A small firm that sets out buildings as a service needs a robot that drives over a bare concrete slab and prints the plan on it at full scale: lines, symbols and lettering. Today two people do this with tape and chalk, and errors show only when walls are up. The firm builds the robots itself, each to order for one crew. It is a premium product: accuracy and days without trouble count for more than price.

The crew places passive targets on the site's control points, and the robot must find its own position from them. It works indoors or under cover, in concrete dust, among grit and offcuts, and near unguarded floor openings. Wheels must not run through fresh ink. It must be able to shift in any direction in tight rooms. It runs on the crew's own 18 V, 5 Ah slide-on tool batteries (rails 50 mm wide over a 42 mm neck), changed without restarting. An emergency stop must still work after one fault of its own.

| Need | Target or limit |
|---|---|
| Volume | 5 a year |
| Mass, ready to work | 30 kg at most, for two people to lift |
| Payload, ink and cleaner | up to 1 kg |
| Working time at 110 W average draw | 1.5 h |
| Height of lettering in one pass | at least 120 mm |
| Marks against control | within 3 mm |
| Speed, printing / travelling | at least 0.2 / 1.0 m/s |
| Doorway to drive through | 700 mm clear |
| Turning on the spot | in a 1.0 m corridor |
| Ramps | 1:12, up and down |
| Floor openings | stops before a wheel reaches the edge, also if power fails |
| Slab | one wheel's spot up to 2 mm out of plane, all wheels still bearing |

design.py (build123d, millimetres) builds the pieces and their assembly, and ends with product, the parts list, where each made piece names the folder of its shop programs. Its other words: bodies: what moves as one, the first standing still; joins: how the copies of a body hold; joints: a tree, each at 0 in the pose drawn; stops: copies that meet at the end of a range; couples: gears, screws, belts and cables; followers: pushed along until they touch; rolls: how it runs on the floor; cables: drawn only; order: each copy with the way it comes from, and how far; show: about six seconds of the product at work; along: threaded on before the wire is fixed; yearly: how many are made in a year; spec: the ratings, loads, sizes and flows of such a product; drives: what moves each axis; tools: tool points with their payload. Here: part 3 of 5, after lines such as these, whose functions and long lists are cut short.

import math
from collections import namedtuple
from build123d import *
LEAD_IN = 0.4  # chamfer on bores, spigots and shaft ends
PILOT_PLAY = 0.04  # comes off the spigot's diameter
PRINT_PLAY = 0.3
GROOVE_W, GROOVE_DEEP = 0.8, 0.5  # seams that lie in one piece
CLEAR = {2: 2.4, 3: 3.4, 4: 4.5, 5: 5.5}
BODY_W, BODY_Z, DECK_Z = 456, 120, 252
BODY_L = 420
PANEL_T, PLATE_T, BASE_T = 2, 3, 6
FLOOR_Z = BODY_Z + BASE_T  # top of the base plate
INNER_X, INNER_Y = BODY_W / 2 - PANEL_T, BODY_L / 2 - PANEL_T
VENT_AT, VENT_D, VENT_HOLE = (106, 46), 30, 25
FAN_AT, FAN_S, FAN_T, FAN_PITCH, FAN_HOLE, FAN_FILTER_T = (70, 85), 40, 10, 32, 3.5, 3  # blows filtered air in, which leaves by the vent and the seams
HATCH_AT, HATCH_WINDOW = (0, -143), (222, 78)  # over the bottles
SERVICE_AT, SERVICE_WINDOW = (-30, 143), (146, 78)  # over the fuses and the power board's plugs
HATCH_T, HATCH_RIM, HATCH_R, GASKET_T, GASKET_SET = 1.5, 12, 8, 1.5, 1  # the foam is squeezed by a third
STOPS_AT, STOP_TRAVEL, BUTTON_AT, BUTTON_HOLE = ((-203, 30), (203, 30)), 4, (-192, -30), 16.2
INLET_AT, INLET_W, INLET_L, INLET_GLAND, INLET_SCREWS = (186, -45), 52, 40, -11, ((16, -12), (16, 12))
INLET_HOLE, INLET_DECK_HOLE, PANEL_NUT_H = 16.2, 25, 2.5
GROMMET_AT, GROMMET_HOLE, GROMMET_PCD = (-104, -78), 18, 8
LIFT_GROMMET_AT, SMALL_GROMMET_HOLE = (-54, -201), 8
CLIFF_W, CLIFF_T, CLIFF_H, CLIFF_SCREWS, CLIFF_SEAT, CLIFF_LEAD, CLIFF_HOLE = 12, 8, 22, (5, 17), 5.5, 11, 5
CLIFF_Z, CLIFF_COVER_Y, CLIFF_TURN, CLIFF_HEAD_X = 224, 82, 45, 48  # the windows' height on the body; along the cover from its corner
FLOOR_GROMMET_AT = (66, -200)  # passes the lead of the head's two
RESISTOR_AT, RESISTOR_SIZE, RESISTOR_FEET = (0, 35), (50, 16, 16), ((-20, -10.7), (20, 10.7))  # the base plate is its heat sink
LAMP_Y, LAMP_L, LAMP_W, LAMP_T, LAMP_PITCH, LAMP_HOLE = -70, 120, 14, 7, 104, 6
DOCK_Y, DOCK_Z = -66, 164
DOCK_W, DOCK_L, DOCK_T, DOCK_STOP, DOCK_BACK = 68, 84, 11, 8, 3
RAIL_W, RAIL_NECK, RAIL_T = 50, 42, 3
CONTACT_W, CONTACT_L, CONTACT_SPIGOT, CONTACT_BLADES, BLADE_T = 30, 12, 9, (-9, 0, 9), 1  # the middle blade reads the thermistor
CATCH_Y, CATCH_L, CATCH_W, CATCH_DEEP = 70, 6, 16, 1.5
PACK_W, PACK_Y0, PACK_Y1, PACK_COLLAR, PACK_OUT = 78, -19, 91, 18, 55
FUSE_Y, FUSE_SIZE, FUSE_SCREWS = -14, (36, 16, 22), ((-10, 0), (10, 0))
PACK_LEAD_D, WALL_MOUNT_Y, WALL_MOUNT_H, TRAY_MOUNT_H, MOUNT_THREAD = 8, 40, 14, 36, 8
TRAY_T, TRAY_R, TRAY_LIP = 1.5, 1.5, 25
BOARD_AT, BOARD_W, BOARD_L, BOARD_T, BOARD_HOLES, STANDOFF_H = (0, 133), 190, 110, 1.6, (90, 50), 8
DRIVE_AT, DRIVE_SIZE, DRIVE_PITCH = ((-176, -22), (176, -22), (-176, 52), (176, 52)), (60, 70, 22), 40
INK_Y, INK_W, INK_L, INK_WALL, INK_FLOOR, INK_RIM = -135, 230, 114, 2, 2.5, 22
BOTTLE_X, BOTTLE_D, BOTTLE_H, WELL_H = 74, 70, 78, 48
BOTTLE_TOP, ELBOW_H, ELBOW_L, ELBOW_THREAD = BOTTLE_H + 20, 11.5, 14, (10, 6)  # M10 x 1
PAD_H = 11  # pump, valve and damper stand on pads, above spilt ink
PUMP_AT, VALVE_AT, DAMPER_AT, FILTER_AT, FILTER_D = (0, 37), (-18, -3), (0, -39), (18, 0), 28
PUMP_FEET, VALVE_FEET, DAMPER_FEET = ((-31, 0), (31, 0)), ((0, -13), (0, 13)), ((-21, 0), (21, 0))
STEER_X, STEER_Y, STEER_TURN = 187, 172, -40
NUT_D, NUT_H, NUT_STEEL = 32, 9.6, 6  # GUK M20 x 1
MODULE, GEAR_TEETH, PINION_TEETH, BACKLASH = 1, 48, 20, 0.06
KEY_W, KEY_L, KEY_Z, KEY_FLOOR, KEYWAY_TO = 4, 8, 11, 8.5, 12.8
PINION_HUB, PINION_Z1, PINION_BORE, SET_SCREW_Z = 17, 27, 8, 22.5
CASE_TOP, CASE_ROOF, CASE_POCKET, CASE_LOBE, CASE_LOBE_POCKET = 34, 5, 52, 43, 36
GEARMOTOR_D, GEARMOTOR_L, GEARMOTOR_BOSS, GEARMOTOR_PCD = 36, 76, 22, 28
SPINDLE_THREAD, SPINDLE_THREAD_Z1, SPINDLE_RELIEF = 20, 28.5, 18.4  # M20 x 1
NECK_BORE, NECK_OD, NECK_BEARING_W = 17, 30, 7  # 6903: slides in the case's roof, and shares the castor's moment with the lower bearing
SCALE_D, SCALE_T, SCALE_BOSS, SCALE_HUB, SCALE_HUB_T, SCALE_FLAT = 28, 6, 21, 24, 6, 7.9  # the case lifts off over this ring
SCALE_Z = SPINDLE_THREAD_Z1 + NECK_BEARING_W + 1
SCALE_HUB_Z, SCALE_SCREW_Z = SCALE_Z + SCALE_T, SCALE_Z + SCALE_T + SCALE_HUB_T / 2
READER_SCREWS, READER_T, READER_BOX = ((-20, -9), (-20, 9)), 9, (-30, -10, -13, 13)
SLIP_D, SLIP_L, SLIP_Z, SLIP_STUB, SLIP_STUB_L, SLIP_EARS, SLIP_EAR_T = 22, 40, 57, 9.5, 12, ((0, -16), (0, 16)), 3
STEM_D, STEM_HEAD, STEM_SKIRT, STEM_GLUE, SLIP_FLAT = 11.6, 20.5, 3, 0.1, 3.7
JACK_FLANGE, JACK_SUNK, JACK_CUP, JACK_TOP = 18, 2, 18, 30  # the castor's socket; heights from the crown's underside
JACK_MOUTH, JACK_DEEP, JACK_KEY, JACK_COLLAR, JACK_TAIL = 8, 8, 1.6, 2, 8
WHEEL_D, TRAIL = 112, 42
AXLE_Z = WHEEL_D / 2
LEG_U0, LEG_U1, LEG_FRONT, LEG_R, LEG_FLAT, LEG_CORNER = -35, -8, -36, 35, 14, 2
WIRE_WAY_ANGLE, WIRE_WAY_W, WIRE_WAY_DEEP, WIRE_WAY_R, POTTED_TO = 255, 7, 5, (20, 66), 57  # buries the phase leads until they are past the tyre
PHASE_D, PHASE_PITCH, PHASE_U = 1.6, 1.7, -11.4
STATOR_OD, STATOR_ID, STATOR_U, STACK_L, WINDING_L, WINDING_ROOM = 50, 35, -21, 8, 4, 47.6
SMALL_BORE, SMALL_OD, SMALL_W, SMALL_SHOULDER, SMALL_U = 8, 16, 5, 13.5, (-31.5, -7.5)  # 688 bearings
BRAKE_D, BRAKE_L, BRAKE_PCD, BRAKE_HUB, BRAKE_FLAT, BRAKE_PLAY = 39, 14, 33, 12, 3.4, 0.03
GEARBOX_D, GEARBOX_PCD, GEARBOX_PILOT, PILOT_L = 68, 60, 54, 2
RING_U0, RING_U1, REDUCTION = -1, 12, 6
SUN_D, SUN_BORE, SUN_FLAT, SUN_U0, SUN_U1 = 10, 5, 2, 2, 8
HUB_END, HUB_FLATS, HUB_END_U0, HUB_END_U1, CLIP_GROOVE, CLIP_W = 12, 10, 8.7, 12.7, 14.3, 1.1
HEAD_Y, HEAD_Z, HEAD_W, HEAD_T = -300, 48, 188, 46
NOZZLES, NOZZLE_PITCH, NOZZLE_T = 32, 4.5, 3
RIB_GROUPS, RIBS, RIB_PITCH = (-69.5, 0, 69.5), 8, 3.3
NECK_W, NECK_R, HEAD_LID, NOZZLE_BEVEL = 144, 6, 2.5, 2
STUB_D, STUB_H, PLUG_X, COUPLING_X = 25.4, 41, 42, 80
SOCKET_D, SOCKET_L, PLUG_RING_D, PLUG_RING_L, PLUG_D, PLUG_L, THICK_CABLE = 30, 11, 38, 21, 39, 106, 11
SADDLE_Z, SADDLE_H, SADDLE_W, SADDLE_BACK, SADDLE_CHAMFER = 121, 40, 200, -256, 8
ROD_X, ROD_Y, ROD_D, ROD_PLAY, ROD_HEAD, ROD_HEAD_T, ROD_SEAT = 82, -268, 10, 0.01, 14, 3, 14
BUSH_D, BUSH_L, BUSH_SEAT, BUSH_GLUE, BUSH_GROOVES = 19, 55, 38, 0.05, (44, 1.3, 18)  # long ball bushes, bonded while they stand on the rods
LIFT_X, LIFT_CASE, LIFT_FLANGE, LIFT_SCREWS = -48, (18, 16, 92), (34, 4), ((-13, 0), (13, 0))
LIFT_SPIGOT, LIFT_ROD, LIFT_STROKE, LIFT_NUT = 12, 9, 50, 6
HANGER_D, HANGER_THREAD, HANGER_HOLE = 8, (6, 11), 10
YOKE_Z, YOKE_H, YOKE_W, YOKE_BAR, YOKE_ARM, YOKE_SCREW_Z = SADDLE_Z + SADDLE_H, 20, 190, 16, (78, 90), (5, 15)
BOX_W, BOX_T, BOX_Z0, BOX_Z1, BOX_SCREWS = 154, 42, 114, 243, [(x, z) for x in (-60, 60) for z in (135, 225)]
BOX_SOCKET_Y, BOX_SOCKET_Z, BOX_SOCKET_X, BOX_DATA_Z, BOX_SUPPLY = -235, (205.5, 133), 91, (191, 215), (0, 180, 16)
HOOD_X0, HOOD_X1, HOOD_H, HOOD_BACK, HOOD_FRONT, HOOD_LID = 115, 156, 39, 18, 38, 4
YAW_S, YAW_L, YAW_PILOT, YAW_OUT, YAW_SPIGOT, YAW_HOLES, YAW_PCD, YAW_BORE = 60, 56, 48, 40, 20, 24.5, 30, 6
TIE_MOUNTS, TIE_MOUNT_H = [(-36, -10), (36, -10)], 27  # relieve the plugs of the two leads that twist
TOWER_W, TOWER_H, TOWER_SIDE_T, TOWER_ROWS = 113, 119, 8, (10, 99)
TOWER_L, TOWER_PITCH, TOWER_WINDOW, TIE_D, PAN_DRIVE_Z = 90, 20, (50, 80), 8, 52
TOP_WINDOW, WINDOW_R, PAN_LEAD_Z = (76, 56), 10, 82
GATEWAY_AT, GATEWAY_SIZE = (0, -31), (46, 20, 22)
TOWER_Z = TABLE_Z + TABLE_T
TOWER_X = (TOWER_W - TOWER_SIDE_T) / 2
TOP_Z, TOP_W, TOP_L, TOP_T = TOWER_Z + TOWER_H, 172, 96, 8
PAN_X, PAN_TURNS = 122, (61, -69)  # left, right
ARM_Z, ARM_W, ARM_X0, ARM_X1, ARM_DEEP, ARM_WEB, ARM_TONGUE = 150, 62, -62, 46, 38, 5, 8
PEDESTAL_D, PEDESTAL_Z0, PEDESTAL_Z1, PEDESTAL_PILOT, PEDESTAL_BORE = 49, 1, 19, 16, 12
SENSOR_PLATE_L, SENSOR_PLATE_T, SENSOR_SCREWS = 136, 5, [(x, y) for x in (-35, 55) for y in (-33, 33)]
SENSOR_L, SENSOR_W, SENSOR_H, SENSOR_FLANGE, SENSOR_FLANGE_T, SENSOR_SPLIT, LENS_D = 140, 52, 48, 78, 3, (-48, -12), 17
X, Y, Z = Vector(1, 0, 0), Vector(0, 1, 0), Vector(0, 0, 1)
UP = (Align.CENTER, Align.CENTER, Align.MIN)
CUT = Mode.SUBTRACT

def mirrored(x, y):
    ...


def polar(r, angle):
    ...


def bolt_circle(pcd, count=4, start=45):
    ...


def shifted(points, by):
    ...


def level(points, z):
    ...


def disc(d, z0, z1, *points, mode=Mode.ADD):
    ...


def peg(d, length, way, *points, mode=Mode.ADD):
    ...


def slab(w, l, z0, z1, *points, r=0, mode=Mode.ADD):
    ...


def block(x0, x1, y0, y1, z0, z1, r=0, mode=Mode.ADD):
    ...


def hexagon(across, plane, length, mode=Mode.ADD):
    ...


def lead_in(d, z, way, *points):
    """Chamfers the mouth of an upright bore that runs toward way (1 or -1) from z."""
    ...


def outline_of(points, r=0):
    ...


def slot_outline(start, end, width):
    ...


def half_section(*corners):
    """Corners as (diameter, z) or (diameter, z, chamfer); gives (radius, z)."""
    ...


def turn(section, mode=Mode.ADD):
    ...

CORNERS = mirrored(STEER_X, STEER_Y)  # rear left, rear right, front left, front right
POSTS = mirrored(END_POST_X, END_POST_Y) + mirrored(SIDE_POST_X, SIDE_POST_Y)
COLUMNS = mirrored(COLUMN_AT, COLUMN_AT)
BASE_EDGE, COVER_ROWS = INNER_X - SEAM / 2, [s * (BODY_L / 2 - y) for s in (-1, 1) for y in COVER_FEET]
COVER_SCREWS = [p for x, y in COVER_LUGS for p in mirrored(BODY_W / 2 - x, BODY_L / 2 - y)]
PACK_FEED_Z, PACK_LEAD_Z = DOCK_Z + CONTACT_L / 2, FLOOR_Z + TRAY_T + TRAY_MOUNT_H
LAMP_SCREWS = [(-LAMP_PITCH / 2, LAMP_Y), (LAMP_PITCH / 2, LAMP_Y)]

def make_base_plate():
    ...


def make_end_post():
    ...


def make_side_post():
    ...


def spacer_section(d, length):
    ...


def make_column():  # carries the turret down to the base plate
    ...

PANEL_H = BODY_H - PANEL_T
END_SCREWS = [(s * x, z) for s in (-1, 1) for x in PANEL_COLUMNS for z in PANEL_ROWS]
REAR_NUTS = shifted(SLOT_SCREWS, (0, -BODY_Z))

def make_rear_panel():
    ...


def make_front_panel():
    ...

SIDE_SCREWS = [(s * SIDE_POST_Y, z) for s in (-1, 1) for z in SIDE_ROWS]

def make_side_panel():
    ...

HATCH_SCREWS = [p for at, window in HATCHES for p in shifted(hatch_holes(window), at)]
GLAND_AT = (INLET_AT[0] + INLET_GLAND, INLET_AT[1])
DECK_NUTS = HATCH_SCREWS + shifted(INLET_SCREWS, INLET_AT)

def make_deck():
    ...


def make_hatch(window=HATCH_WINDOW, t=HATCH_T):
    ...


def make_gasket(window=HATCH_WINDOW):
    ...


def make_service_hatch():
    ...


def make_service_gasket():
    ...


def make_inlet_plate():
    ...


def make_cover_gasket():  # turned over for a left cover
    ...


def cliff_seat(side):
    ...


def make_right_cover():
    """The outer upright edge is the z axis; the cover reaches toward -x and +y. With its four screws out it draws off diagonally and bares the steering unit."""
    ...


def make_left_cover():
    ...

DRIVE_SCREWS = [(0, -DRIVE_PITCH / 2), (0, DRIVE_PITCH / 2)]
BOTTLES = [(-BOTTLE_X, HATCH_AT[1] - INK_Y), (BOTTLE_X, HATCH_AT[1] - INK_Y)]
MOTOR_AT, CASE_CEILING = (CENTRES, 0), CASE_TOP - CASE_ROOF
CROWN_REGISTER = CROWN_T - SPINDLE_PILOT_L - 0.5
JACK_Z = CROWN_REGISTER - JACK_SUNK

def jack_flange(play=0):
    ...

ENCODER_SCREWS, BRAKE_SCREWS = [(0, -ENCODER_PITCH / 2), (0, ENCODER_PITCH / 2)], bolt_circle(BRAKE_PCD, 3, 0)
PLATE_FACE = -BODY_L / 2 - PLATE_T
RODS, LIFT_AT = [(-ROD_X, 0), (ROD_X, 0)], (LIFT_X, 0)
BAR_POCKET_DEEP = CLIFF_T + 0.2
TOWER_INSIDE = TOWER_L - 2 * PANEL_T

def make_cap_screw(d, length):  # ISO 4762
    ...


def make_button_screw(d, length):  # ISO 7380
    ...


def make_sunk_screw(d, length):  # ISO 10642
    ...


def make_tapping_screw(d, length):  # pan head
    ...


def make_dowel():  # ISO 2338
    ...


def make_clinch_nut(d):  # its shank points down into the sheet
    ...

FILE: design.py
def make_hanger():  # ISO 7379; the shoulder's end is z = 0
    d, length = HANGER_THREAD
    with BuildPart() as screw:
        turn(half_section((0, -length), (d, -length, 0.6), (d, -2.6), (4.6, -2.6), (4.6, 0), (HANGER_D, 0, 0.2), (HANGER_D, SADDLE_H), (13, SADDLE_H), (13, SADDLE_H + 5.5, 0.5), (0, SADDLE_H + 5.5)))
        hexagon(4, Plane.XY.offset(SADDLE_H + 5.5), -3.3, CUT)
    return screw.part


def make_ball_bush():
    span, width, root = BUSH_GROOVES
    with BuildPart() as bush:
        turn(half_section((ROD_D + 0.04, 0), (BUSH_D, 0, LEAD_IN), (BUSH_D, BUSH_L, LEAD_IN), (ROD_D + 0.04, BUSH_L)))
        for z in ((BUSH_L - span) / 2, (BUSH_L + span) / 2 - width):
            turn(half_section((root, z), (BUSH_D, z), (BUSH_D, z + width), (root, z + width)), CUT)
    return bush.part


def make_lead_seal():  # pots the phase leads in the leg's wire way
    with BuildPart() as seal:
        block(STATOR_OD / 2 + 2.5, POTTED_TO, -WIRE_WAY_W / 2, WIRE_WAY_W / 2, LEG_U1 - WIRE_WAY_DEEP, LEG_U1)
        slab(2 * POTTED_TO, 3 * PHASE_PITCH, PHASE_U - PHASE_PITCH / 2, PHASE_U + PHASE_PITCH / 2, mode=CUT)
    return seal.part


def make_side_grommet():  # closes a tower side's window; its membrane grips the two leads
    (w, l), r, t = TOWER_WINDOW, WINDOW_R, TOWER_SIDE_T
    with BuildPart() as grommet:
        slab(w + 5, l + 5, -0.8, t + 0.8, r=r + 2.5)
        slab(w + 6, l + 6, 0, t, mode=CUT)
        slab(w, l, 0, t, r=r)
        slab(w - 2, l - 2, -0.8, t / 2 - 0.5, r=r - 1, mode=CUT)
        slab(w - 2, l - 2, t / 2 + 0.5, t + 0.8, r=r - 1, mode=CUT)
        disc(5, 0, t, (TIE_MOUNTS[0][1], TIE_MOUNT_H - TOWER_H / 2), (0, PAN_LEAD_Z - TOWER_H / 2), mode=CUT)
    return grommet.part


def make_bore_plug():
    with BuildPart() as plug:
        turn(half_section((0, -6), (YAW_BORE, -6, 0.8), (YAW_BORE, 0), (YAW_BORE + 4, 0), (YAW_BORE + 4, 1.5, 0.5), (0, 1.5)))
    return plug.part


def make_tie_mount(d, height, deep):  # with its tie drawn round a lead that runs along x
    with BuildPart() as mount:
        disc(9, 0, height - d / 2)
        peg(d + 2.4, 3.6, X, (-1.8, 0, height))
        peg(d, 10, X, (-5, 0, height), mode=CUT)
        disc(4, 0, deep, mode=CUT)
    return mount.part


def make_lock_nut():  # ISO 10511 M3
    with BuildPart() as nut:
        hexagon(5.5, Plane.XY, 2.6)
        disc(5.3, 2.6, 3.9)
        disc(3, 0, 3.9, mode=CUT)
    return nut.part


def make_key():  # DIN 6885 A
    with BuildPart() as key:
        with BuildSketch(Plane.YZ):
            SlotOverall(KEY_L, KEY_W, rotation=90)
        extrude(amount=KEY_W)
    return key.part


def make_ring_nut():
    with BuildPart() as nut:
        turn(half_section((SPINDLE_THREAD, 0), (NUT_D, 0, 1), (NUT_D, NUT_STEEL, LEAD_IN), (NUT_D - 5, NUT_STEEL), (NUT_D - 5, NUT_H, 1), (SPINDLE_THREAD, NUT_H)))
        slab(4, 4, 0, NUT_STEEL, *bolt_circle(NUT_D, 4, 0), mode=CUT)
    return nut.part


def make_castor_socket():  # in the crown's coordinates; the leg's leads are potted in its cup
    with BuildPart() as jack:
        extrude(Plane.XY.offset(JACK_Z) * jack_flange(0.1), JACK_SUNK, dir=Z)
        disc(STEM_D, CROWN_REGISTER, JACK_TOP)
        chamfer(jack.edges().group_by(Axis.Z)[-1], LEAD_IN)
        disc(SLIP_STUB, JACK_Z, JACK_CUP, mode=CUT)
        disc(JACK_MOUTH, JACK_TOP - JACK_DEEP, JACK_TOP, mode=CUT)
        lead_in(JACK_MOUTH, JACK_TOP, -1)
        slab(JACK_KEY, JACK_KEY, JACK_TOP - JACK_DEEP, JACK_TOP - 1, (JACK_MOUTH / 2, 0))
    return jack.part


def make_castor_plug():  # its shoulder is z = 0; its sealing band grips in the socket's mouth
    with BuildPart() as plug:
        turn(half_section((0, 0.5 - JACK_DEEP), (JACK_MOUTH, 0.5 - JACK_DEEP, 0.8), (JACK_MOUTH, 0), (STEM_D, 0, LEAD_IN), (STEM_D, JACK_COLLAR), (SLIP_STUB, JACK_COLLAR),
                          (SLIP_STUB, JACK_COLLAR + JACK_TAIL, LEAD_IN), (0, JACK_COLLAR + JACK_TAIL)))
        slab(JACK_KEY + 0.2, JACK_KEY + 0.2, -JACK_DEEP, -0.8, (JACK_MOUTH / 2, 0), mode=CUT)
    return plug.part


def make_panel_nut(d):
    with BuildPart() as nut:
        hexagon(d + 3, Plane.XY, -PANEL_NUT_H)
        disc(d, -PANEL_NUT_H, 0, mode=CUT)
    return nut.part


# ================================================================ bought drive units
def make_stator():
    outer, inner, top = WINDING_ROOM - 1, STATOR_ID + 2.6, STACK_L + WINDING_L
    with BuildPart() as stator:
        turn(half_section((STATOR_ID, 0), (inner, 0), (inner, -WINDING_L, 1.2), (outer, -WINDING_L, 1.2), (outer, 0), (STATOR_OD, 0), (STATOR_OD, STACK_L), (outer, STACK_L),
                          (outer, top, 1.2), (inner, top, 1.2), (inner, STACK_L), (STATOR_ID, STACK_L)))
        with Locations((0, 0, STACK_L / 2)):
            with PolarLocations(STATOR_ID / 2, 18):
                Box(2, 1.2, STACK_L, mode=CUT)  # slot mouths
    return stator.part


def make_sun():
    with BuildPart() as sun:
        disc(SUN_D, SUN_U0, SUN_U1)
        disc(SUN_BORE, SUN_U0, SUN_U1, mode=CUT)
        block(SUN_FLAT, SUN_FLAT + 1, -2, 2, SUN_U0, SUN_U1)
    return sun.part


def make_ring_gear():
    length, teeth = RING_U1 - RING_U0, SUN_D * (REDUCTION - 1) + 0.4
    with BuildPart() as ring:
        turn(half_section((GEARBOX_PILOT, 0), (GEARBOX_D, 0, LEAD_IN), (GEARBOX_D, length, LEAD_IN), (GEARBOX_PILOT, length), (GEARBOX_PILOT, length - PILOT_L),
                          (teeth, length - PILOT_L), (teeth, PILOT_L), (GEARBOX_PILOT, PILOT_L)))
        disc(CLEAR[3], 0, length, *bolt_circle(GEARBOX_PCD), mode=CUT)
    return ring.part


def make_carrier():
    planets = bolt_circle(SUN_D * REDUCTION / 2, 3, 90)
    with BuildPart() as carrier:
        disc(42, HUB_END_U0, HUB_END_U1)
        disc(6, SUN_U1, HUB_END_U0, *planets)
        disc(SUN_D * (REDUCTION - 2) / 2 - 0.4, SUN_U0, SUN_U1, *planets)
        with BuildSketch(Plane.XY.offset(HUB_END_U0)):
            Circle(HUB_END / 2)
            Rectangle(HUB_FLATS, HUB_END + 1, mode=Mode.INTERSECT)
        extrude(amount=HUB_END_U1 - HUB_END_U0, mode=CUT)
    return carrier.part


def make_gear_motor():
    """The flange is z = 0 and the shaft points down."""
    with BuildPart() as motor:
        turn(half_section((PINION_BORE + 0.2, -2.5), (GEARMOTOR_BOSS - PILOT_PLAY, -2.5, LEAD_IN), (GEARMOTOR_BOSS - PILOT_PLAY, 0), (GEARMOTOR_D, 0, LEAD_IN), (GEARMOTOR_D, 28), (GEARMOTOR_D - 2, 28),
                          (GEARMOTOR_D - 2, 30), (GEARMOTOR_D, 30), (GEARMOTOR_D, GEARMOTOR_L, 1.5), (0, GEARMOTOR_L), (0, 7), (PINION_BORE + 0.2, 7)))
        disc(3, 0, 7, *bolt_circle(GEARMOTOR_PCD), mode=CUT)
        block(-7, 7, GEARMOTOR_D / 2 - 3, GEARMOTOR_D / 2 + 3, GEARMOTOR_L - 14, GEARMOTOR_L - 6)  # keyed socket
    return motor.part


def make_gear_motor_shaft():
    with BuildPart() as shaft:
        turn(half_section((0, -20), (PINION_BORE - 0.02, -20, LEAD_IN), (PINION_BORE - 0.02, 7), (0, 7)))
        block(PINION_BORE / 2 - 1, PINION_BORE, -4, 4, -20, -5, mode=CUT)
    return shaft.part


def make_reader():
    with BuildPart() as reader:
        block(*READER_BOX, 0, READER_T, r=1.5)
        disc(SCALE_D + 0.6, 0, READER_T, mode=CUT)
        disc(NECK_OD + 1, 0, SCALE_Z - CASE_TOP - 0.5, mode=CUT)
        disc(CLEAR[3], 0, READER_T, *READER_SCREWS, mode=CUT)
    return reader.part


def make_encoder_ring():  # its boss bears on the upper bearing's inner ring
    top = SCALE_HUB_Z + SCALE_HUB_T
    with BuildPart() as ring:
        turn(half_section((NECK_BORE, SCALE_Z - 1, LEAD_IN), (SCALE_BOSS, SCALE_Z - 1), (SCALE_BOSS, SCALE_Z), (SCALE_D, SCALE_Z), (SCALE_D, SCALE_HUB_Z), (SCALE_HUB, SCALE_HUB_Z),
                          (SCALE_HUB, top, LEAD_IN), (NECK_BORE, top)))
        peg(3, SCALE_HUB / 2, X, (0, 0, SCALE_SCREW_Z), mode=CUT)
    return ring.part


def make_slip_ring():  # its flange is z = 0
    with BuildPart() as capsule:
        turn(half_section((SLIP_STUB + 0.2, 0), (SLIP_D, 0), (SLIP_D, SLIP_L, 1), (0, SLIP_L), (0, 10), (SLIP_STUB + 0.2, 10)))
        extrude(slot_outline(*SLIP_EARS, 8), SLIP_EAR_T, dir=Z)
        disc(SLIP_STUB + 0.2, 0, 10, mode=CUT)
        disc(CLEAR[3], 0, SLIP_EAR_T, *SLIP_EARS, mode=CUT)
    return capsule.part


def make_slip_ring_rotor():
    with BuildPart() as rotor:
        turn(half_section((0, -SLIP_STUB_L), (SLIP_STUB, -SLIP_STUB_L, LEAD_IN), (SLIP_STUB, 10), (0, 10)))
        block(SLIP_FLAT, SLIP_STUB, -SLIP_STUB, SLIP_STUB, -SLIP_STUB_L, -0.5, mode=CUT)
    return rotor.part


def make_brake():  # the coil's face, z = 0, lies on the leg
    with BuildPart() as brake:
        turn(half_section((BRAKE_HUB + 0.4, 0), (BRAKE_D, 0, LEAD_IN), (BRAKE_D, -9), (BRAKE_D - 1, -9), (BRAKE_D - 1, -12), (BRAKE_D, -12), (BRAKE_D, -BRAKE_L), (BRAKE_HUB + 0.4, -BRAKE_L)))
        disc(CLEAR[2], -BRAKE_L, 0, *BRAKE_SCREWS, mode=CUT)
    return brake.part

def make_brake_hub():
    with BuildPart() as hub:
        disc(BRAKE_HUB, -BRAKE_L, -6)
        disc(SMALL_BORE, -BRAKE_L, -6, mode=CUT)
        block(BRAKE_FLAT, BRAKE_FLAT + 1, -2.5, 2.5, -BRAKE_L, -6)
    return hub.part


LIFT_TOP = LIFT_FLANGE[1] + LIFT_STROKE + LIFT_NUT  # of the room in which the rod's nut runs


def make_lift():
    """The flange is z = 0, and the rod points down."""
    w, l, h = LIFT_CASE
    with BuildPart() as case:
        slab(w, l, 0, h, r=3)
        slab(LIFT_FLANGE[0], l, 0, LIFT_FLANGE[1], r=3)
        turn(half_section((0, 2 - YOKE_H), (LIFT_SPIGOT - 0.1, 2 - YOKE_H, LEAD_IN), (LIFT_SPIGOT - 0.1, 0), (0, 0)))
        disc(LIFT_ROD + 0.1, -YOKE_H, LIFT_TOP, mode=CUT)
        disc(LIFT_ROD + 3.2, LIFT_FLANGE[1], LIFT_TOP, mode=CUT)
        disc(CLEAR[3], 0, LIFT_FLANGE[1], *LIFT_SCREWS, mode=CUT)
    return case.part


def make_lift_rod():
    d, length = HANGER_THREAD
    with BuildPart() as rod:
        disc(LIFT_ROD, -YOKE_H, LIFT_TOP)
        disc(LIFT_ROD + 3, LIFT_TOP - LIFT_NUT, LIFT_TOP)
        disc(d, -YOKE_H, length + 2 - YOKE_H, mode=CUT)
    return rod.part


def make_actuator(side, length, pilot, out, bolts, thread):
    """Strain wave servo actuator; the mounting face is z = 0."""
    with BuildPart() as case:
        slab(side, side, -length, 0, r=6.5)
        with BuildSketch(Plane.XY.offset(-length + 16)):  # joint of the encoder's cover
            Rectangle(side + 2, side + 2)
            RectangleRounded(side - 1, side - 1, 6, mode=CUT)
        extrude(amount=0.6, mode=CUT)
        disc(pilot - PILOT_PLAY, 0, 3)
        peg(9, 5, -X, (-side / 2, 0, 7 - length))  # lead outlet
        for s in (-1, 1):  # the cover's screws
            peg(6, 1, Y * s, (side / 2 - 10, -s * side / 2, 16 - length), mode=CUT)
        disc(out + 0.1, -8, 3, mode=CUT)
        disc(YAW_BORE, -length, 0, mode=CUT)
        disc(thread, -10, 0, *bolts, mode=CUT)
    return case.part


def make_output(d, top, spigot, pcd, thread):
    with BuildPart() as flange:
        disc(d - PILOT_PLAY, -8, top)
        if spigot:
            disc(spigot - PILOT_PLAY, top, top + 3)
        chamfer(flange.edges().group_by(Axis.Z)[-1], LEAD_IN)
        disc(YAW_BORE, -8, top + 3, mode=CUT)
        disc(thread, top - 10, top, *bolt_circle(pcd), mode=CUT)
    return flange.part


# ================================================================ bought head, controller and plugs
HOUSING_TOP, NECK_TOP = SADDLE_Z - HEAD_Z - 0.3, SADDLE_Z + SADDLE_H - HEAD_Z
LID_TOP = NECK_TOP + HEAD_LID
PLUG_SEAT, PLUGS = LID_TOP + 9, [(-PLUG_X, 0), (PLUG_X, 0)]
COUPLING_TOP = LID_TOP + 38


def stadium(less, z0, z1, mode=Mode.ADD):
    with BuildSketch(Plane.XY.offset(z0)) as outline:
        SlotOverall(HEAD_W - 2 * less, HEAD_T - 2 * less)
    extrude(outline.sketch, z1 - z0, mode=mode)


def make_nozzle_plate():
    with BuildPart() as plate:
        stadium(0, 0, NOZZLE_T)
        chamfer(plate.edges().group_by(Axis.Z)[0], NOZZLE_BEVEL)
        slab(NOZZLES * NOZZLE_PITCH + 6, 10, 0, 0.5, r=4, mode=CUT)
        with GridLocations(NOZZLE_PITCH, 0, NOZZLES, 1):
            Box(0.8, 0.8, NOZZLE_T, align=UP, mode=CUT)  # nozzles
    return plate.part


def make_head_housing():
    flat, r = (HEAD_W - HEAD_T) / 2, HEAD_T / 2
    runs = [g + RIB_PITCH * (k - (RIBS - 1) / 2) for g in RIB_GROUPS for k in range(RIBS)]
    bend = lambda s: max(abs(s) - flat, 0) / r
    grooves = [(math.copysign(min(abs(s), flat) + r * math.sin(bend(s)), s), side * r * math.cos(bend(s))) for s in runs for side in (-1, 1)]
    with BuildPart() as housing:
        with BuildSketch(Plane.XY.offset(NOZZLE_T)):
            SlotOverall(HEAD_W, HEAD_T)
            SlotOverall(HEAD_W - 6, HEAD_T - 6, mode=CUT)
            with Locations(*grooves):
                Rectangle(1.3, 1.3, rotation=45, mode=CUT)
        extrude(amount=HOUSING_TOP - NOZZLE_T)
    return housing.part


def make_valve_bank():  # 32 valves in two rows
    with BuildPart() as bank:
        slab(150, 30, NOZZLE_T, 18, r=3)
        disc(8.4, 18, 60, *[((k - (NOZZLES - 1) / 2) * NOZZLE_PITCH, 7 * (-1) ** k) for k in range(NOZZLES)])
    return bank.part


def make_head_top():
    with BuildPart() as top:
        stadium(3, HOUSING_TOP - 3, HOUSING_TOP)
        slab(NECK_W, HEAD_T, HOUSING_TOP, NECK_TOP, r=NECK_R)
        slab(NECK_W - 8, HEAD_T - 8, HOUSING_TOP - 3, NECK_TOP, r=3, mode=CUT)
        stadium(0, NECK_TOP, LID_TOP)
        slab(40, 40, LID_TOP, LID_TOP + 3, *PLUGS, r=3)
        disc(35, LID_TOP + 3, PLUG_SEAT, *PLUGS)
        disc(SOCKET_D, PLUG_SEAT, PLUG_SEAT + SOCKET_L, *PLUGS)
        hexagon(12, Plane((68, -14, LID_TOP)), 3)  # flush valve
        disc(9, LID_TOP, LID_TOP + 11, (68, -14))
        disc(14, LID_TOP, LID_TOP + 17, (COUPLING_X, 0))
    return top.part


def make_screw_head(d, height):  # of a screw inside a bought unit
    with BuildPart() as head:
        turn(half_section((0, 0), (d, 0), (d, height, height / 3), (0, height)))
        hexagon(d / 2, Plane.XY.offset(height), -0.6 * height, CUT)
    return head.part


def make_head_stub():
    with BuildPart() as stub:
        turn(half_section((0, 0), (STUB_D + 7, 0), (STUB_D + 7, 5, 0.5), (STUB_D, 5), (STUB_D, STUB_H, 1), (0, STUB_H)))
    return stub.part


def make_ink_coupling():
    with BuildPart() as coupling:
        turn(half_section((0, 0), (11, 0), (11, 2), (13.5, 2, 0.5), (13.5, 16, 1), (9, 16), (9, 21, 1), (4.2, 21), (4.2, 15), (0, 15)))
        with Locations((0, 0, 9)):
            with PolarLocations(13.5 / 2, 20):
                Box(0.7, 0.7, 9, rotation=(0, 0, 45), mode=CUT)  # knurl
    return coupling.part


def make_plug_ring():
    with BuildPart() as ring:
        turn(half_section((SOCKET_D, 0), (PLUG_RING_D, 0, 0.6), (PLUG_RING_D, PLUG_RING_L), (SOCKET_D, PLUG_RING_L)))
        with BuildSketch(Plane.XY.offset(10)):  # knurled band
            Polygon(*[polar(PLUG_RING_D / 2 + (1.4 if k % 2 else 0.8), 5 * k) for k in range(72)], align=None)
            Circle(SOCKET_D / 2 + 1, mode=CUT)
        extrude(amount=9)
        for a, z in ((-128, 4), (-122, 6)):  # holes for a locking wire
            peg(1.6, 1.5, -Vector(*polar(1, a)), (*polar(PLUG_RING_D / 2, a), z), mode=CUT)
    return ring.part


PLUG_NECK = PLUG_L - 25
PLUG_SCREWS = [(-20, -9, PLUG_NECK + 12.5), (-20, 9, PLUG_NECK + 12.5)]


def make_plug_shell():
    neck = PLUG_NECK
    with BuildPart() as shell:
        turn(half_section((0, SOCKET_L + 0.5), (SOCKET_D, SOCKET_L + 0.5), (SOCKET_D, PLUG_RING_L), (PLUG_D, PLUG_RING_L, 0.6), (PLUG_D, neck - 4, 3), (27, neck - 4), (27, PLUG_L - 2), (0, PLUG_L - 2)))
        with Locations((0, 0, PLUG_RING_L + 3)):
            with PolarLocations(PLUG_D / 2, 8, 10):
                Box(2, 1.6, 18, align=UP)  # grip ribs
        for z in (neck, neck + 8.6, neck + 17.2):  # cable clamp
            hexagon(32, Plane.XY.offset(z), 7.8)
        peg(5.5, 40, X, *PLUG_SCREWS, mode=CUT)
        peg(6, 1.5, Vector(*polar(1, -55)), (*polar(PLUG_D / 2 - 1, -55), 49))
        disc(THICK_CABLE + 0.4, PLUG_L - 20, PLUG_L, mode=CUT)
    return shell.part


def make_plug_screw():  # of the cable clamp
    with BuildPart() as screw:
        turn(spacer_section(5.5, 40))
        hexagon(2.5, Plane.XY, 2, CUT)
    return screw.part


HOOD_GLAND = (HOOD_X0 + HOOD_X1) / 2 - BOX_SOCKET_X


def make_plug_hood():
    """The coupling's axis is z; the gland points to -y."""
    gland = Plane((0, -HOOD_FRONT, HOOD_GLAND), z_dir=-Y)
    with BuildPart() as hood:
        block(-HOOD_H / 2, HOOD_H / 2, -HOOD_FRONT, HOOD_BACK, HOOD_X0 - BOX_SOCKET_X, HOOD_X1 - BOX_SOCKET_X)
        chamfer(hood.edges(), 0.8)
        with BuildSketch(Plane.XY.offset(HOOD_X1 - BOX_SOCKET_X - HOOD_LID)):  # seam of its lid
            with Locations((0, (HOOD_BACK - HOOD_FRONT) / 2)):
                Rectangle(HOOD_H, HOOD_BACK + HOOD_FRONT)
                Rectangle(HOOD_H - 2 * GROOVE_DEEP, HOOD_BACK + HOOD_FRONT - 2 * GROOVE_DEEP, mode=CUT)
        extrude(amount=GROOVE_W, mode=CUT)
        disc(SOCKET_D, SOCKET_L + 0.5, PLUG_RING_L)
        disc(SOCKET_D + 4, PLUG_RING_L, HOOD_X0 - BOX_SOCKET_X)
        hexagon(27, gland, 5)
        peg(24, 10, -Y, gland.origin)
        peg(19, 14, -Y, gland.origin)
        peg(THICK_CABLE + 0.4, 14, -Y, gland.origin, mode=CUT)
    return hood.part


BOX_DATA_X = -BOX_W / 2 - 6


def make_controller():
    """The back lies in y = 0; z as in the robot."""
    y = BOX_SOCKET_Y - PLATE_FACE
    with BuildPart() as box:
        block(-BOX_W / 2, BOX_W / 2, -BOX_T, 0, BOX_Z0, BOX_Z1)
        fillet([e for e in box.edges() if e.center().Y < -1], 4)
        peg(34, BOX_SOCKET_X - BOX_W / 2 + 1, X, *[(BOX_W / 2 - 1, y, z) for z in BOX_SOCKET_Z])
        peg(SOCKET_D, SOCKET_L, X, *[(BOX_SOCKET_X, y, z) for z in BOX_SOCKET_Z])
        peg(16, 6, X, *[(BOX_DATA_X, y, z) for z in BOX_DATA_Z])
        peg(12, 9, -X, *[(BOX_DATA_X, y, z) for z in BOX_DATA_Z])  # M12 sockets
        peg(BOX_SUPPLY[2], 14, Y, (BOX_SUPPLY[0], 0, BOX_SUPPLY[1]))
        peg(4, 10, -Y, *[(x, 0, z) for x, z in BOX_SCREWS], mode=CUT)
    return box.part


def make_data_plug():
    with BuildPart() as plug:
        turn(half_section((12, 0), (15, 0, 0.5), (15, 12), (13, 12), (13, 16), (18, 16, 1), (18, 28, 2), (11, 28), (8, 48), (0, 48), (0, 9.5), (12, 9.5)))
    return plug.part


# ================================================================ bought sensors
def make_sensor_housing():
    """The beam leaves toward +x."""
    front = SENSOR_L / 2 - 4
    with BuildPart() as housing:
        extrude(Plane.XZ * outline_of([(SENSOR_SPLIT[0], 0), (front, 0), (front, SENSOR_H), (SENSOR_SPLIT[1], SENSOR_H)]), SENSOR_W / 2, both=True)
        fillet(housing.edges().filter_by(Axis.X).group_by(Axis.Z)[-1], 3)
        block(SENSOR_SPLIT[0] + 5, front, -SENSOR_FLANGE / 2, SENSOR_FLANGE / 2, 0, SENSOR_FLANGE_T, r=3)
        disc(CLEAR[4], 0, SENSOR_FLANGE_T, *SENSOR_SCREWS, mode=CUT)
    return housing.part


SENSOR_LEAD = (-SENSOR_L / 2 - 14, 10, 28)


def make_sensor_cap():
    back, height = -SENSOR_L / 2, SENSOR_H - 2
    slope = SENSOR_SPLIT[0] + (SENSOR_SPLIT[1] - SENSOR_SPLIT[0]) * height / SENSOR_H
    with BuildPart() as cap:
        extrude(Plane.XZ * outline_of([(back + 8, 0), (SENSOR_SPLIT[0], 0), (slope, height), (back + 14, height), (back + 8, height - 6)]), SENSOR_W / 2 - 0.5, both=True)
        block(back, back + 9, -19, 19, 10, height - 8, r=2)
        block(back + 16, back + 40, -SENSOR_W / 2 + 3, SENSOR_W / 2 - 3, height - 1, SENSOR_H, r=2)
        peg(12, 14, X, SENSOR_LEAD)
        peg(10, 6, -X, (back, -10, SENSOR_LEAD[2]))
    return cap.part


LENS_AT, FRONT_SCREWS = (5, SENSOR_H / 2 + 1), [(SENSOR_L / 2 - 1.5, y, SENSOR_H / 2 + z) for y, z in mirrored(SENSOR_W / 2 - 5, SENSOR_H / 2 - 5)]


def make_sensor_front():
    with BuildPart() as front:
        with BuildSketch(Plane.YZ.offset(SENSOR_L / 2 - 4)):
            with Locations((0, SENSOR_H / 2)):
                RectangleRounded(SENSOR_W, SENSOR_H, 3)
        extrude(amount=4)
        peg(LENS_D, 4, -X, (SENSOR_L / 2, *LENS_AT), mode=CUT)
        peg(5, 3, -X, (SENSOR_L / 2, LENS_AT[0] - 12, LENS_AT[1] - 4), mode=CUT)  # laser aperture
        peg(6, 1.5, X, *FRONT_SCREWS, mode=CUT)
        peg(2.5, 3, -X, *[(SENSOR_L / 2, y, SENSOR_H / 2 + z) for y, z in bolt_circle(32, 3, 90)], mode=CUT)  # for a filter's holder
    return front.part


def make_cliff_sensor():  # its back lies in y = 0; the window in its underside looks down toward -z
    screws = [(0, -CLIFF_T, z) for z in CLIFF_SCREWS]
    with BuildPart() as sensor:
        block(-CLIFF_W / 2, CLIFF_W / 2, -CLIFF_T, 0, 0, CLIFF_H, r=1)
        slab(CLIFF_W - 3, CLIFF_T - 3, 0, 0.2, (0, -CLIFF_T / 2), r=1, mode=CUT)
        peg(CLEAR[3], CLIFF_T, Y, *screws, mode=CUT)
        peg(6, CLIFF_T - CLIFF_SEAT, Y, *screws, mode=CUT)
    return sensor.part


# ================================================================ bought batteries
def make_pack_case():
    with BuildPart() as case:
        block(-PACK_W / 2, PACK_W / 2, PACK_Y0, PACK_Y1, PACK_COLLAR, PACK_OUT, r=6)
        fillet(case.edges().group_by(Axis.Z)[-1], 5)
        for side in (-1, 1):
            with BuildSketch(Plane.YZ.offset(side * PACK_W / 2)):  # label field and grip ribs
                with Locations((PACK_Y0 + 44, PACK_COLLAR + 16)):
                    RectangleRounded(74, 28, 4)
                with Locations((PACK_Y1 - 17, PACK_COLLAR + 16)):
                    with GridLocations(3.5, 0, 5, 1):
                        Rectangle(1.5, 26)
            extrude(amount=-0.7 * side, mode=CUT)
    return case.part


RAIL_Z = DOCK_BACK + PRINT_PLAY


def make_pack_top():
    with BuildPart() as top:
        block(1 - PACK_W / 2, PACK_W / 2 - 1, PACK_Y0 + 3, PACK_Y1 - 3, DOCK_T + PRINT_PLAY, PACK_COLLAR, r=5)
        block(-RAIL_NECK / 2, RAIL_NECK / 2, 0, DOCK_L, RAIL_Z, DOCK_T + 1)
        block(-RAIL_W / 2, RAIL_W / 2, 0, DOCK_L, RAIL_Z, RAIL_Z + RAIL_T, r=2)
        block(-CONTACT_W / 2 - 0.5, CONTACT_W / 2 + 0.5, 0, CONTACT_L + 0.5, 0, DOCK_T + PRINT_PLAY, mode=CUT)
        slab(BLADE_T, 2 * CONTACT_L + 2, 0, DOCK_T, *[(x, CONTACT_L + 1) for x in CONTACT_BLADES], mode=CUT)
        block(-CATCH_W / 2 - 0.5, CATCH_W / 2 + 0.5, CATCH_Y - 30, PACK_Y1, 0, RAIL_Z + 5, mode=CUT)
        block(-17, 17, DOCK_L + 0.5, PACK_Y1, 0, PACK_COLLAR - 3, mode=CUT)
    return top.part


def make_pack_latch():
    """A spring arm whose heel lies on the dock, with the catch, and the release button on its end."""
    root, hook = CATCH_Y - 30, CATCH_Y + CATCH_L
    with BuildPart() as latch:
        extrude(Plane.YZ * outline_of([(root, RAIL_Z), (CATCH_Y, RAIL_Z), (hook - 2, DOCK_BACK - CATCH_DEEP), (hook, DOCK_BACK - CATCH_DEEP), (hook, DOCK_BACK), (hook + 4, DOCK_BACK), (hook + 5, RAIL_Z), (DOCK_L + 2, RAIL_Z),
                                       (DOCK_L + 2, RAIL_Z + 1.6), (root + 4, RAIL_Z + 1.6), (root + 4, RAIL_Z + 5), (root, RAIL_Z + 5)]), CATCH_W / 2, both=True)
        block(-16, 16, DOCK_L + 1, PACK_Y1 + 2, RAIL_Z, PACK_COLLAR - 6, r=2)
    return latch.part


def make_contacts():
    blade = make_blade()
    with BuildPart() as contacts:
        block(-CONTACT_W / 2, CONTACT_W / 2, 0, CONTACT_L, DOCK_BACK, DOCK_T - 0.5)
        disc(CONTACT_SPIGOT, -PANEL_T - 2, DOCK_BACK, (0, CONTACT_L / 2))
        with Locations(*[(x, 0) for x in CONTACT_BLADES]):
            add(blade, mode=CUT)
    return contacts.part


def make_fuse_holder():  # its foot is z = 0, and its cap pulls off inward
    w, l, h = FUSE_SIZE
    with BuildPart() as holder:
        slab(w, l, 0, h - 4, r=3)
        slab(w / 2, l - 4, h - 4, h, r=2)
        disc(3, 0, 6, *FUSE_SCREWS, mode=CUT)
    return holder.part


def make_blade():
    with BuildPart() as blade:
        block(-BLADE_T / 2, BLADE_T / 2, CONTACT_L / 2, 2 * CONTACT_L, DOCK_BACK + 1, DOCK_T - 1.5)
        block(-BLADE_T / 2, 3, CONTACT_L / 2, CONTACT_L / 2 + BLADE_T, DOCK_BACK + 1, DOCK_T - 1.5)  # its bent root is moulded in
    return blade.part


# ================================================================ bought electrics
def make_unit(size, screws, fins=0):
    """A cased module with tapped holes underneath."""
    w, l, h = size
    with BuildPart() as unit:
        slab(w, l, 0, h, r=3)
        chamfer(unit.edges().group_by(Axis.Z)[-1], 1)
        if fins:
            with Locations((0, 0, h)):
                with GridLocations(w / (fins + 2), 0, fins, 1):
                    Box(w / (fins + 2) / 2, l - 24, 8, mode=CUT)
            slab(w - 16, 6, h - 1, h + 4, (0, l / 2 - 6), (0, 6 - l / 2))  # keyed sockets
        disc(3, 0, 6, *screws, mode=CUT)
    return unit.part


def make_fan():
    with BuildPart() as fan:
        slab(FAN_S, FAN_S, 0, FAN_T, r=3)
        disc(37, 0, FAN_T, mode=CUT)
        disc(21, 0, FAN_T - 1)
        with Locations((0, 0, FAN_T / 2 + 0.5)):
            with PolarLocations(14, 7):
                Box(8, 1, 6, rotation=(35, 0, 0))
        slab(FAN_S - 1, 2.5, 0, 1.5)  # struts
        slab(2.5, FAN_S - 1, 0, 1.5)
        disc(FAN_HOLE, 0, FAN_T, *mirrored(FAN_PITCH / 2, FAN_PITCH / 2), mode=CUT)
    return fan.part


def make_fan_filter():  # its foam mat isn't drawn
    with BuildPart() as frame:
        slab(FAN_S + 2, FAN_S + 2, 0, FAN_FILTER_T, r=3)
        disc(37, 0, FAN_FILTER_T, mode=CUT)
        with Locations((0, 0, FAN_FILTER_T - 1)):
            with PolarLocations(0, 4, 0, 180):
                Box(FAN_S, 1.2, 1, align=UP)
        disc(CLEAR[3], 0, FAN_FILTER_T, *mirrored(FAN_PITCH / 2, FAN_PITCH / 2), mode=CUT)
    return frame.part


def make_resistor():
    length, w, h = RESISTOR_SIZE
    with BuildPart() as resistor:
        slab(length, w - 2, 0, h)
        for z in (6, 10, 14):  # fins
            slab(length, w, z, z + 1.5)
        slab(10, 8, 0, 2, *RESISTOR_FEET)
        peg(2, length + 20, X, (-length / 2 - 10, 0, h / 2))
        disc(CLEAR[3], 0, 2, *RESISTOR_FEET, mode=CUT)
        disc(7, 2, h, *RESISTOR_FEET, mode=CUT)
    return resistor.part


def make_vent():
    with BuildPart() as vent:
        turn(half_section((VENT_HOLE - 2, -PANEL_T - 3), (VENT_HOLE - 1, -PANEL_T - 3), (VENT_HOLE + 0.8, -PANEL_T), (VENT_HOLE - 0.2, -PANEL_T), (VENT_HOLE - 0.2, 0),
                          (VENT_D, 0), (VENT_D, 2.5, 1), (VENT_HOLE - 2, 2.5)))
        with Locations((0, 0, -PANEL_T - 3)):
            with PolarLocations(0, 4, 0, 180):
                Box(VENT_D, 2, PANEL_T + 3, align=UP, mode=CUT)  # the barbed tongues spring
        disc(14, 0.5, 2.5)
        disc(10, 0.5, 2.5, mode=CUT)
        with Locations((0, 0, 1.5)):
            with PolarLocations(0, 2, 45, 180):
                Box(VENT_HOLE, 2, 2)
    return vent.part


def make_lamp():  # hangs below z = 0
    with BuildPart() as lamp:
        slab(LAMP_L, LAMP_W, -LAMP_T, 0, r=3)
        disc(CLEAR[3], -LAMP_T, 0, *shifted(LAMP_SCREWS, (0, -LAMP_Y)), mode=CUT)
    return lamp.part


def make_switch_body(collar, height, deep):
    """Sits on the deck at z = 0; thread M16 x 1."""
    with BuildPart() as body:
        turn(half_section((0, -deep), (14.5, -deep), (14.5, -10), (16, -10), (16, 0), (collar, 0), (collar, height, 0.8), (0, height)))
    return body.part


def make_stop_body():
    with BuildPart() as body:
        add(make_switch_body(20, 4, 30))
        disc(13.2, 2 - STOP_TRAVEL, 4, mode=CUT)  # the head's stem slides here
    return body.part


def make_stop_head():
    with BuildPart() as head:
        turn(half_section((0, -2), (13, -2), (13, 5), (27, 6), (29, 17, 2), (0, 19)))
    return head.part


def make_elbow_gland():
    lean = Vector(*polar(1, 135)).rotate(Axis.X, 90)
    with BuildPart() as gland:
        disc(16, -PANEL_T - 6, 0)
        hexagon(19, Plane.XY, 4)
        with Locations((0, 0, 10)):
            Sphere(8.2)
        peg(14, 16, lean, (0, 0, 10))
        hexagon(16, Plane(Vector(0, 0, 10) + lean * 11, z_dir=lean), 8)
        disc(11, -PANEL_T - 6, 10, mode=CUT)
        peg(11, 20, lean, (0, 0, 10), mode=CUT)
        with Locations((0, 0, 10)):
            Sphere(6.2, mode=CUT)
    return gland.part


def make_grommet(hole, leads, t=PANEL_T, lip=3):
    with BuildPart() as grommet:
        turn(half_section((0, -t - 1.5), (hole + lip, -t - 1.5, 1), (hole + lip, -t), (hole, -t), (hole, 0), (hole + 4, 0), (hole + 4, 2, 1), (0, 2)))
        for d, at in leads:
            disc(d, -t - 1.5, 2, at, mode=CUT)
    return grommet.part


def make_aerial():
    with BuildPart() as aerial:
        turn(half_section((0, -10), (12, -10), (12, 0), (20, 0), (20, 10, 2), (18, 10), (17, 62, 4), (0, 62)))
    return aerial.part


# ================================================================ bought ink system
def make_bottle():
    with BuildPart() as bottle:
        turn(half_section((0, 0), (BOTTLE_D, 0, 4), (BOTTLE_D, BOTTLE_H, 10), (34, BOTTLE_H), (34, BOTTLE_H + 3), (39, BOTTLE_H + 3), (39, BOTTLE_H + 16, 1), (14, BOTTLE_H + 16), (14, BOTTLE_TOP),
                          (ELBOW_THREAD[0], BOTTLE_TOP), (ELBOW_THREAD[0], BOTTLE_H + 14), (31, BOTTLE_H + 14), (31, BOTTLE_H - 1.5), (BOTTLE_D - 3, BOTTLE_H - 1.5, 9.2), (BOTTLE_D - 3, 1.5, 3.2), (0, 1.5)))
    return bottle.part


def make_bottle_coupling():  # a thumb on its latch frees the bottle, and both halves shut
    with BuildPart() as elbow:
        disc(ELBOW_THREAD[0], -ELBOW_THREAD[1], 0)
        disc(14, 0, 6)
        block(-10, -6, -5, 5, 1, 6, r=1)
        disc(8, 6, ELBOW_H + 4)
        peg(4, ELBOW_L, X, (0, 0, ELBOW_H))
    return elbow.part


FOOT_T = 3
PUMP_PORTS, VALVE_PORTS, DAMPER_PORTS, FILTER_PORTS = ((-18, -6), (-18, 6)), ((-4, -4), (-4, 4), (4, 0)), ((-7, -5), (-7, 5)), ((0, -6), (0, 6))
PUMP_H, VALVE_H, DAMPER_H, FILTER_H, PORT_H = 38, 40, 30, 60, 6


def feet(points):
    (x0, y0), (x1, y1) = points
    slab(x1 - x0 + 9, y1 - y0 + 9, 0, FOOT_T, r=4)
    disc(CLEAR[3], 0, FOOT_T, *points, mode=CUT)


def make_pump():
    with BuildPart() as pump:
        feet(PUMP_FEET)
        block(-26, -6, -14, 14, 0, PUMP_H, r=3)
        peg(26, 32, X, (-6, 0, 15))
        disc(4, PUMP_H, PUMP_H + PORT_H, *PUMP_PORTS)
    return pump.part


def make_valve():
    with BuildPart() as valve:
        feet(VALVE_FEET)
        slab(18, 18, 0, VALVE_H, r=2)
        disc(4, VALVE_H, VALVE_H + PORT_H, *VALVE_PORTS)
    return valve.part


def make_damper():
    with BuildPart() as damper:
        feet(DAMPER_FEET)
        disc(30, 0, DAMPER_H)
        hexagon(12, Plane((6, 0, DAMPER_H)), 22)  # pressure sensor
        disc(4, DAMPER_H, DAMPER_H + PORT_H, *DAMPER_PORTS)
    return damper.part


def make_filter():
    with BuildPart() as capsule:
        turn(half_section((0, 0), (FILTER_D, 0, 2), (FILTER_D, FILTER_H, 2), (0, FILTER_H)))
        disc(4, FILTER_H, FILTER_H + PORT_H, *FILTER_PORTS)
    return capsule.part


# ================================================================ places
def facing(points, way=Z, frame=Pos()):
    """Places of screws, whose heads look toward way."""
    return [frame * Plane(p, z_dir=way).location for p in points]


def each(frames, points, z, way=Z):
    return [place for frame in frames for place in facing(level(points, z), way, frame)]


def upright(x, y, z, way):
    """A flat piece stood up: its y points up, its z toward way."""
    return Plane((x, y, z), x_dir=Z.cross(way), z_dir=way).location


BASE, FLOOR, DECK, TRAY = Pos(0, 0, BODY_Z), Pos(0, 0, FLOOR_Z), Pos(0, 0, DECK_Z), Pos(0, 0, FLOOR_Z + TRAY_T)
INK = Pos(0, INK_Y, FLOOR_Z)
REAR, FRONT = upright(0, -INNER_Y, BODY_Z, -Y), upright(0, BODY_L / 2, BODY_Z, -Y)
SIDES = [upright(-BODY_W / 2, 0, BODY_Z, X), upright(INNER_X, 0, BODY_Z, X)]
DOCKS = [upright(s * BODY_W / 2, DOCK_Y, DOCK_Z, X * s) for s in (-1, 1)]
MOTOR_TURNS = [90 if y < 0 else -90 for x, y in CORNERS]
STEERS = [Pos(x, y, FLOOR_Z) * Rot(0, 0, a) for (x, y), a in zip(CORNERS, MOTOR_TURNS)]
SPINDLES = [Pos(x, y, FLOOR_Z) * Rot(0, 0, STEER_TURN) for x, y in CORNERS]
CASTORS = [Pos(x, y, 0) * Rot(0, 0, STEER_TURN) for x, y in CORNERS]
AXLES = [c * Pos(0, TRAIL, AXLE_Z) * Rot(0, 90, 0) for c in CASTORS]
PINION_TURNS = [(a - STEER_TURN) * GEAR_TEETH / PINION_TEETH % (360 / PINION_TEETH) - 180 / PINION_TEETH for a in MOTOR_TURNS]  # a gap faces a tooth
PINIONS = [s * Pos(*MOTOR_AT) * Rot(0, 0, a) for s, a in zip(STEERS, PINION_TURNS)]
GEARMOTORS = [Pos((s * Pos(*MOTOR_AT, CASE_TOP)).position) * Rot(0, 0, math.copysign(90, x)) for s, (x, y) in zip(STEERS, CORNERS)]
HEAD, SADDLE, YOKE = Pos(0, HEAD_Y, HEAD_Z), Pos(0, HEAD_Y, SADDLE_Z), Pos(0, ROD_Y, YOKE_Z)
LIFT = YOKE * Pos(*LIFT_AT, YOKE_H)
BAR = SADDLE * Pos(0, -HEAD_T / 2, 0)
HEAD_PLUGS = [HEAD * Pos(x, y, PLUG_SEAT) * Rot(0, 0, a) for (x, y), a in zip(PLUGS, (-20, 0))]
BOX_PLUGS = [Plane((BOX_SOCKET_X, BOX_SOCKET_Y, z), x_dir=-Z, z_dir=X).location for z in BOX_SOCKET_Z]
TOWER = DECK * Pos(0, 0, TOWER_Z)
TOWER_FACE, TOWER_BACK = TOWER * upright(0, -TOWER_INSIDE / 2, 0, -Y), TOWER * upright(0, TOWER_INSIDE / 2, 0, Y)
TOWER_SIDES = [TOWER * upright(s * TOWER_X - TOWER_SIDE_T / 2, 0, 0, X) for s in (-1, 1)]
PAN_DRIVE = TOWER * upright(0, TOWER_INSIDE / 2, PAN_DRIVE_Z, -Y)
ARMS = [DECK * Pos(s * PAN_X, 0, ARM_Z) * Rot(0, 0, 90 - 90 * s) for s in (-1, 1)]
PANS = [DECK * Pos(s * PAN_X, 0, ARM_Z) * Rot(0, 0, a) for s, a in zip((-1, 1), PAN_TURNS)]
SENSORS = [p * Pos(0, 0, PEDESTAL_Z1 + SENSOR_PLATE_T) for p in PANS]
COVER_HANDS = (1, 1, -1, -1)
COVERS = [BASE * Rot(0, 0, a) * Pos(s * BODY_W / 2, -BODY_L / 2) for s, a in zip(COVER_HANDS, (0, 180) * 2)]  # rear right, front left, rear left, front right
COVER_GASKETS = [c * Pos(0, 0, PANEL_H - GASKET_SET + GASKET_T * (s < 0)) * Rot(0, 90 - 90 * s, 0) for c, s in zip(COVERS, COVER_HANDS)]
CLIFFS = ([c * cliff_seat(s) for c, s in zip(COVERS, COVER_HANDS)] + [Pos(0, BODY_L / 2, CLIFF_Z) * Rot(0, 0, 180)]
          + [BAR * Pos(s * CLIFF_HEAD_X, CLIFF_T - BAR_POCKET_DEEP) for s in (-1, 1)])
CLIFF_HEADS = [(0, -CLIFF_SEAT, z) for z in CLIFF_SCREWS]
FUSES = [upright(s * INNER_X, FUSE_Y, PACK_FEED_Z, -s * X) for s in (-1, 1)]
WALL_MOUNTS = [upright(s * INNER_X, WALL_MOUNT_Y, PACK_LEAD_Z, -s * X) for s in (-1, 1)]
FAN = FRONT * Pos(*FAN_AT, PANEL_T)
PUMP, VALVE, DAMPER = (INK * Pos(*at, PAD_H) for at in (PUMP_AT, VALVE_AT, DAMPER_AT))
FILTER = INK * Pos(*FILTER_AT, INK_FLOOR)
BOARD = FLOOR * Pos(*BOARD_AT, STANDOFF_H)
RESISTOR, GATEWAY, TOWER_COVER = FLOOR * Pos(*RESISTOR_AT), TOWER * Pos(*GATEWAY_AT), DECK * Pos(0, 0, TOP_Z + TOP_T)
ELBOWS = [INK * Pos(*at, INK_FLOOR + BOTTLE_TOP) * Rot(0, 0, a) for at, a in zip(BOTTLES, (0, 180))]

if __name__ == "__main__":
    cap = {s: make_cap_screw(*s) for s in ((2, 20), (3, 8), (3, 10), (3, 16), (3, 30), (3, 35), (4, 12), (4, 16), (4, 40), (5, 20))}
    button = {s: make_button_screw(*s) for s in ((3, 6), (3, 8), (3, 12), (3, 16), (3, 20), (4, 8), (4, 12), (4, 16), (4, 30))}
    sunk = {s: make_sunk_screw(*s) for s in ((3, 10), (3, 12), (3, 30), (4, 12), (4, 16))}
    tapping = {s: make_tapping_screw(*s) for s in ((2.2, 6.5), (2.9, 9.5), (2.9, 13))}
    dowel, lock_nut, panel_nut, plug_ring, drive = make_dowel(), make_lock_nut(), make_panel_nut(16), make_plug_ring(), make_unit(DRIVE_SIZE, DRIVE_SCREWS, 6)

    def copies(piece, frames, local=Pos()):
        return [frame * local * piece for frame in frames]

    def along(frames, heights):
        return [frame * Pos(0, 0, z) for frame in frames for z in heights]

    assembly = Compound(children=[
        BASE * make_base_plate(),  # Base plate-1
        *copies(make_end_post(), [FLOOR * Pos(*p) for p in POSTS[:4]]),  # End post
        *copies(make_side_post(), [FLOOR * Pos(*p) for p in POSTS[4:]]),  # Side post
        *copies(make_column(), [FLOOR * Pos(*p) for p in COLUMNS]),  # Column
        *copies(button[4, 16], each([BASE], POSTS + COLUMNS, 0, -Z)),  # Post screw
        REAR * make_rear_panel(),  # Rear panel-1
        *copies(make_clinch_nut(4), each([REAR], REAR_NUTS, 0, -Z)),  # Panel nut
        FRONT * make_front_panel(),  # Front panel-1
        *copies(button[4, 12], each([REAR], END_SCREWS, PANEL_T) + each([FRONT], END_SCREWS, 0, -Z)),  # End panel screw
        *copies(make_side_panel(), SIDES),  # Side panel
        *copies(button[3, 12], each(SIDES[:1], SIDE_SCREWS, 0, -Z) + each(SIDES[1:], SIDE_SCREWS, PANEL_T)),  # Side panel screw
        *copies(make_right_cover(), COVERS[:2]),  # Right corner cover
        *copies(make_left_cover(), COVERS[2:]),  # Left corner cover
        *copies(make_cover_gasket(), COVER_GASKETS),  # Cover gasket
        DECK * Pos(0, 0, -PANEL_T) * make_deck(),  # Deck-1
        *copies(make_clinch_nut(3), each([DECK], DECK_NUTS, -PANEL_T, -Z)),  # Deck nut
        *copies(tapping[2.9, 9.5], each([DECK], COVER_SCREWS, 0)),  # Cover screw
        *copies(button[3, 8], [p for s in (-1, 1) for p in facing([(s * BODY_W / 2, y, BASE_T / 2) for y in COVER_ROWS], s * X, BASE)]),  # Cover foot screw
        *copies(button[4, 12], each([DECK], POSTS, 0)),  # Deck screw
        DECK * Pos(*HATCH_AT) * make_gasket(),  # Hatch gasket-1
        DECK * Pos(*HATCH_AT, GASKET_SET) * make_hatch(),  # Hatch-1
        DECK * Pos(*SERVICE_AT) * make_service_gasket(),  # Service gasket-1
        DECK * Pos(*SERVICE_AT, GASKET_SET) * make_service_hatch(),  # Service hatch-1

        *copies(button[3, 6], each([DECK], HATCH_SCREWS, GASKET_SET + HATCH_T)),  # Hatch screw
        DECK * Pos(*INLET_AT) * make_inlet_plate(),  # Inlet plate-1
        *copies(button[3, 6], each([DECK * Pos(*INLET_AT)], INLET_SCREWS, PANEL_T)),  # Inlet screw
        DECK * Pos(*GLAND_AT, PANEL_T) * make_elbow_gland(),  # Elbow gland-1
        DECK * Pos(*GLAND_AT) * panel_nut,  # Gland nut-1
        DECK * Pos(*GROMMET_AT) * make_grommet(GROMMET_HOLE, zip((4, 5, 5), bolt_circle(GROMMET_PCD, 3, 270))),  # Grommet-1
        DECK * Pos(*LIFT_GROMMET_AT) * make_grommet(SMALL_GROMMET_HOLE, [(3, (0, 0))]),  # Lift grommet-1
        FLOOR * Pos(*FLOOR_GROMMET_AT) * make_grommet(SMALL_GROMMET_HOLE, [(2, (0, 0))], BASE_T, 1.6),  # Floor grommet-1
        *copies(make_stop_body(), each([DECK], STOPS_AT, 0)),  # Stop button body
        *copies(make_stop_head(), each([DECK], STOPS_AT, 4)),  # Stop button head
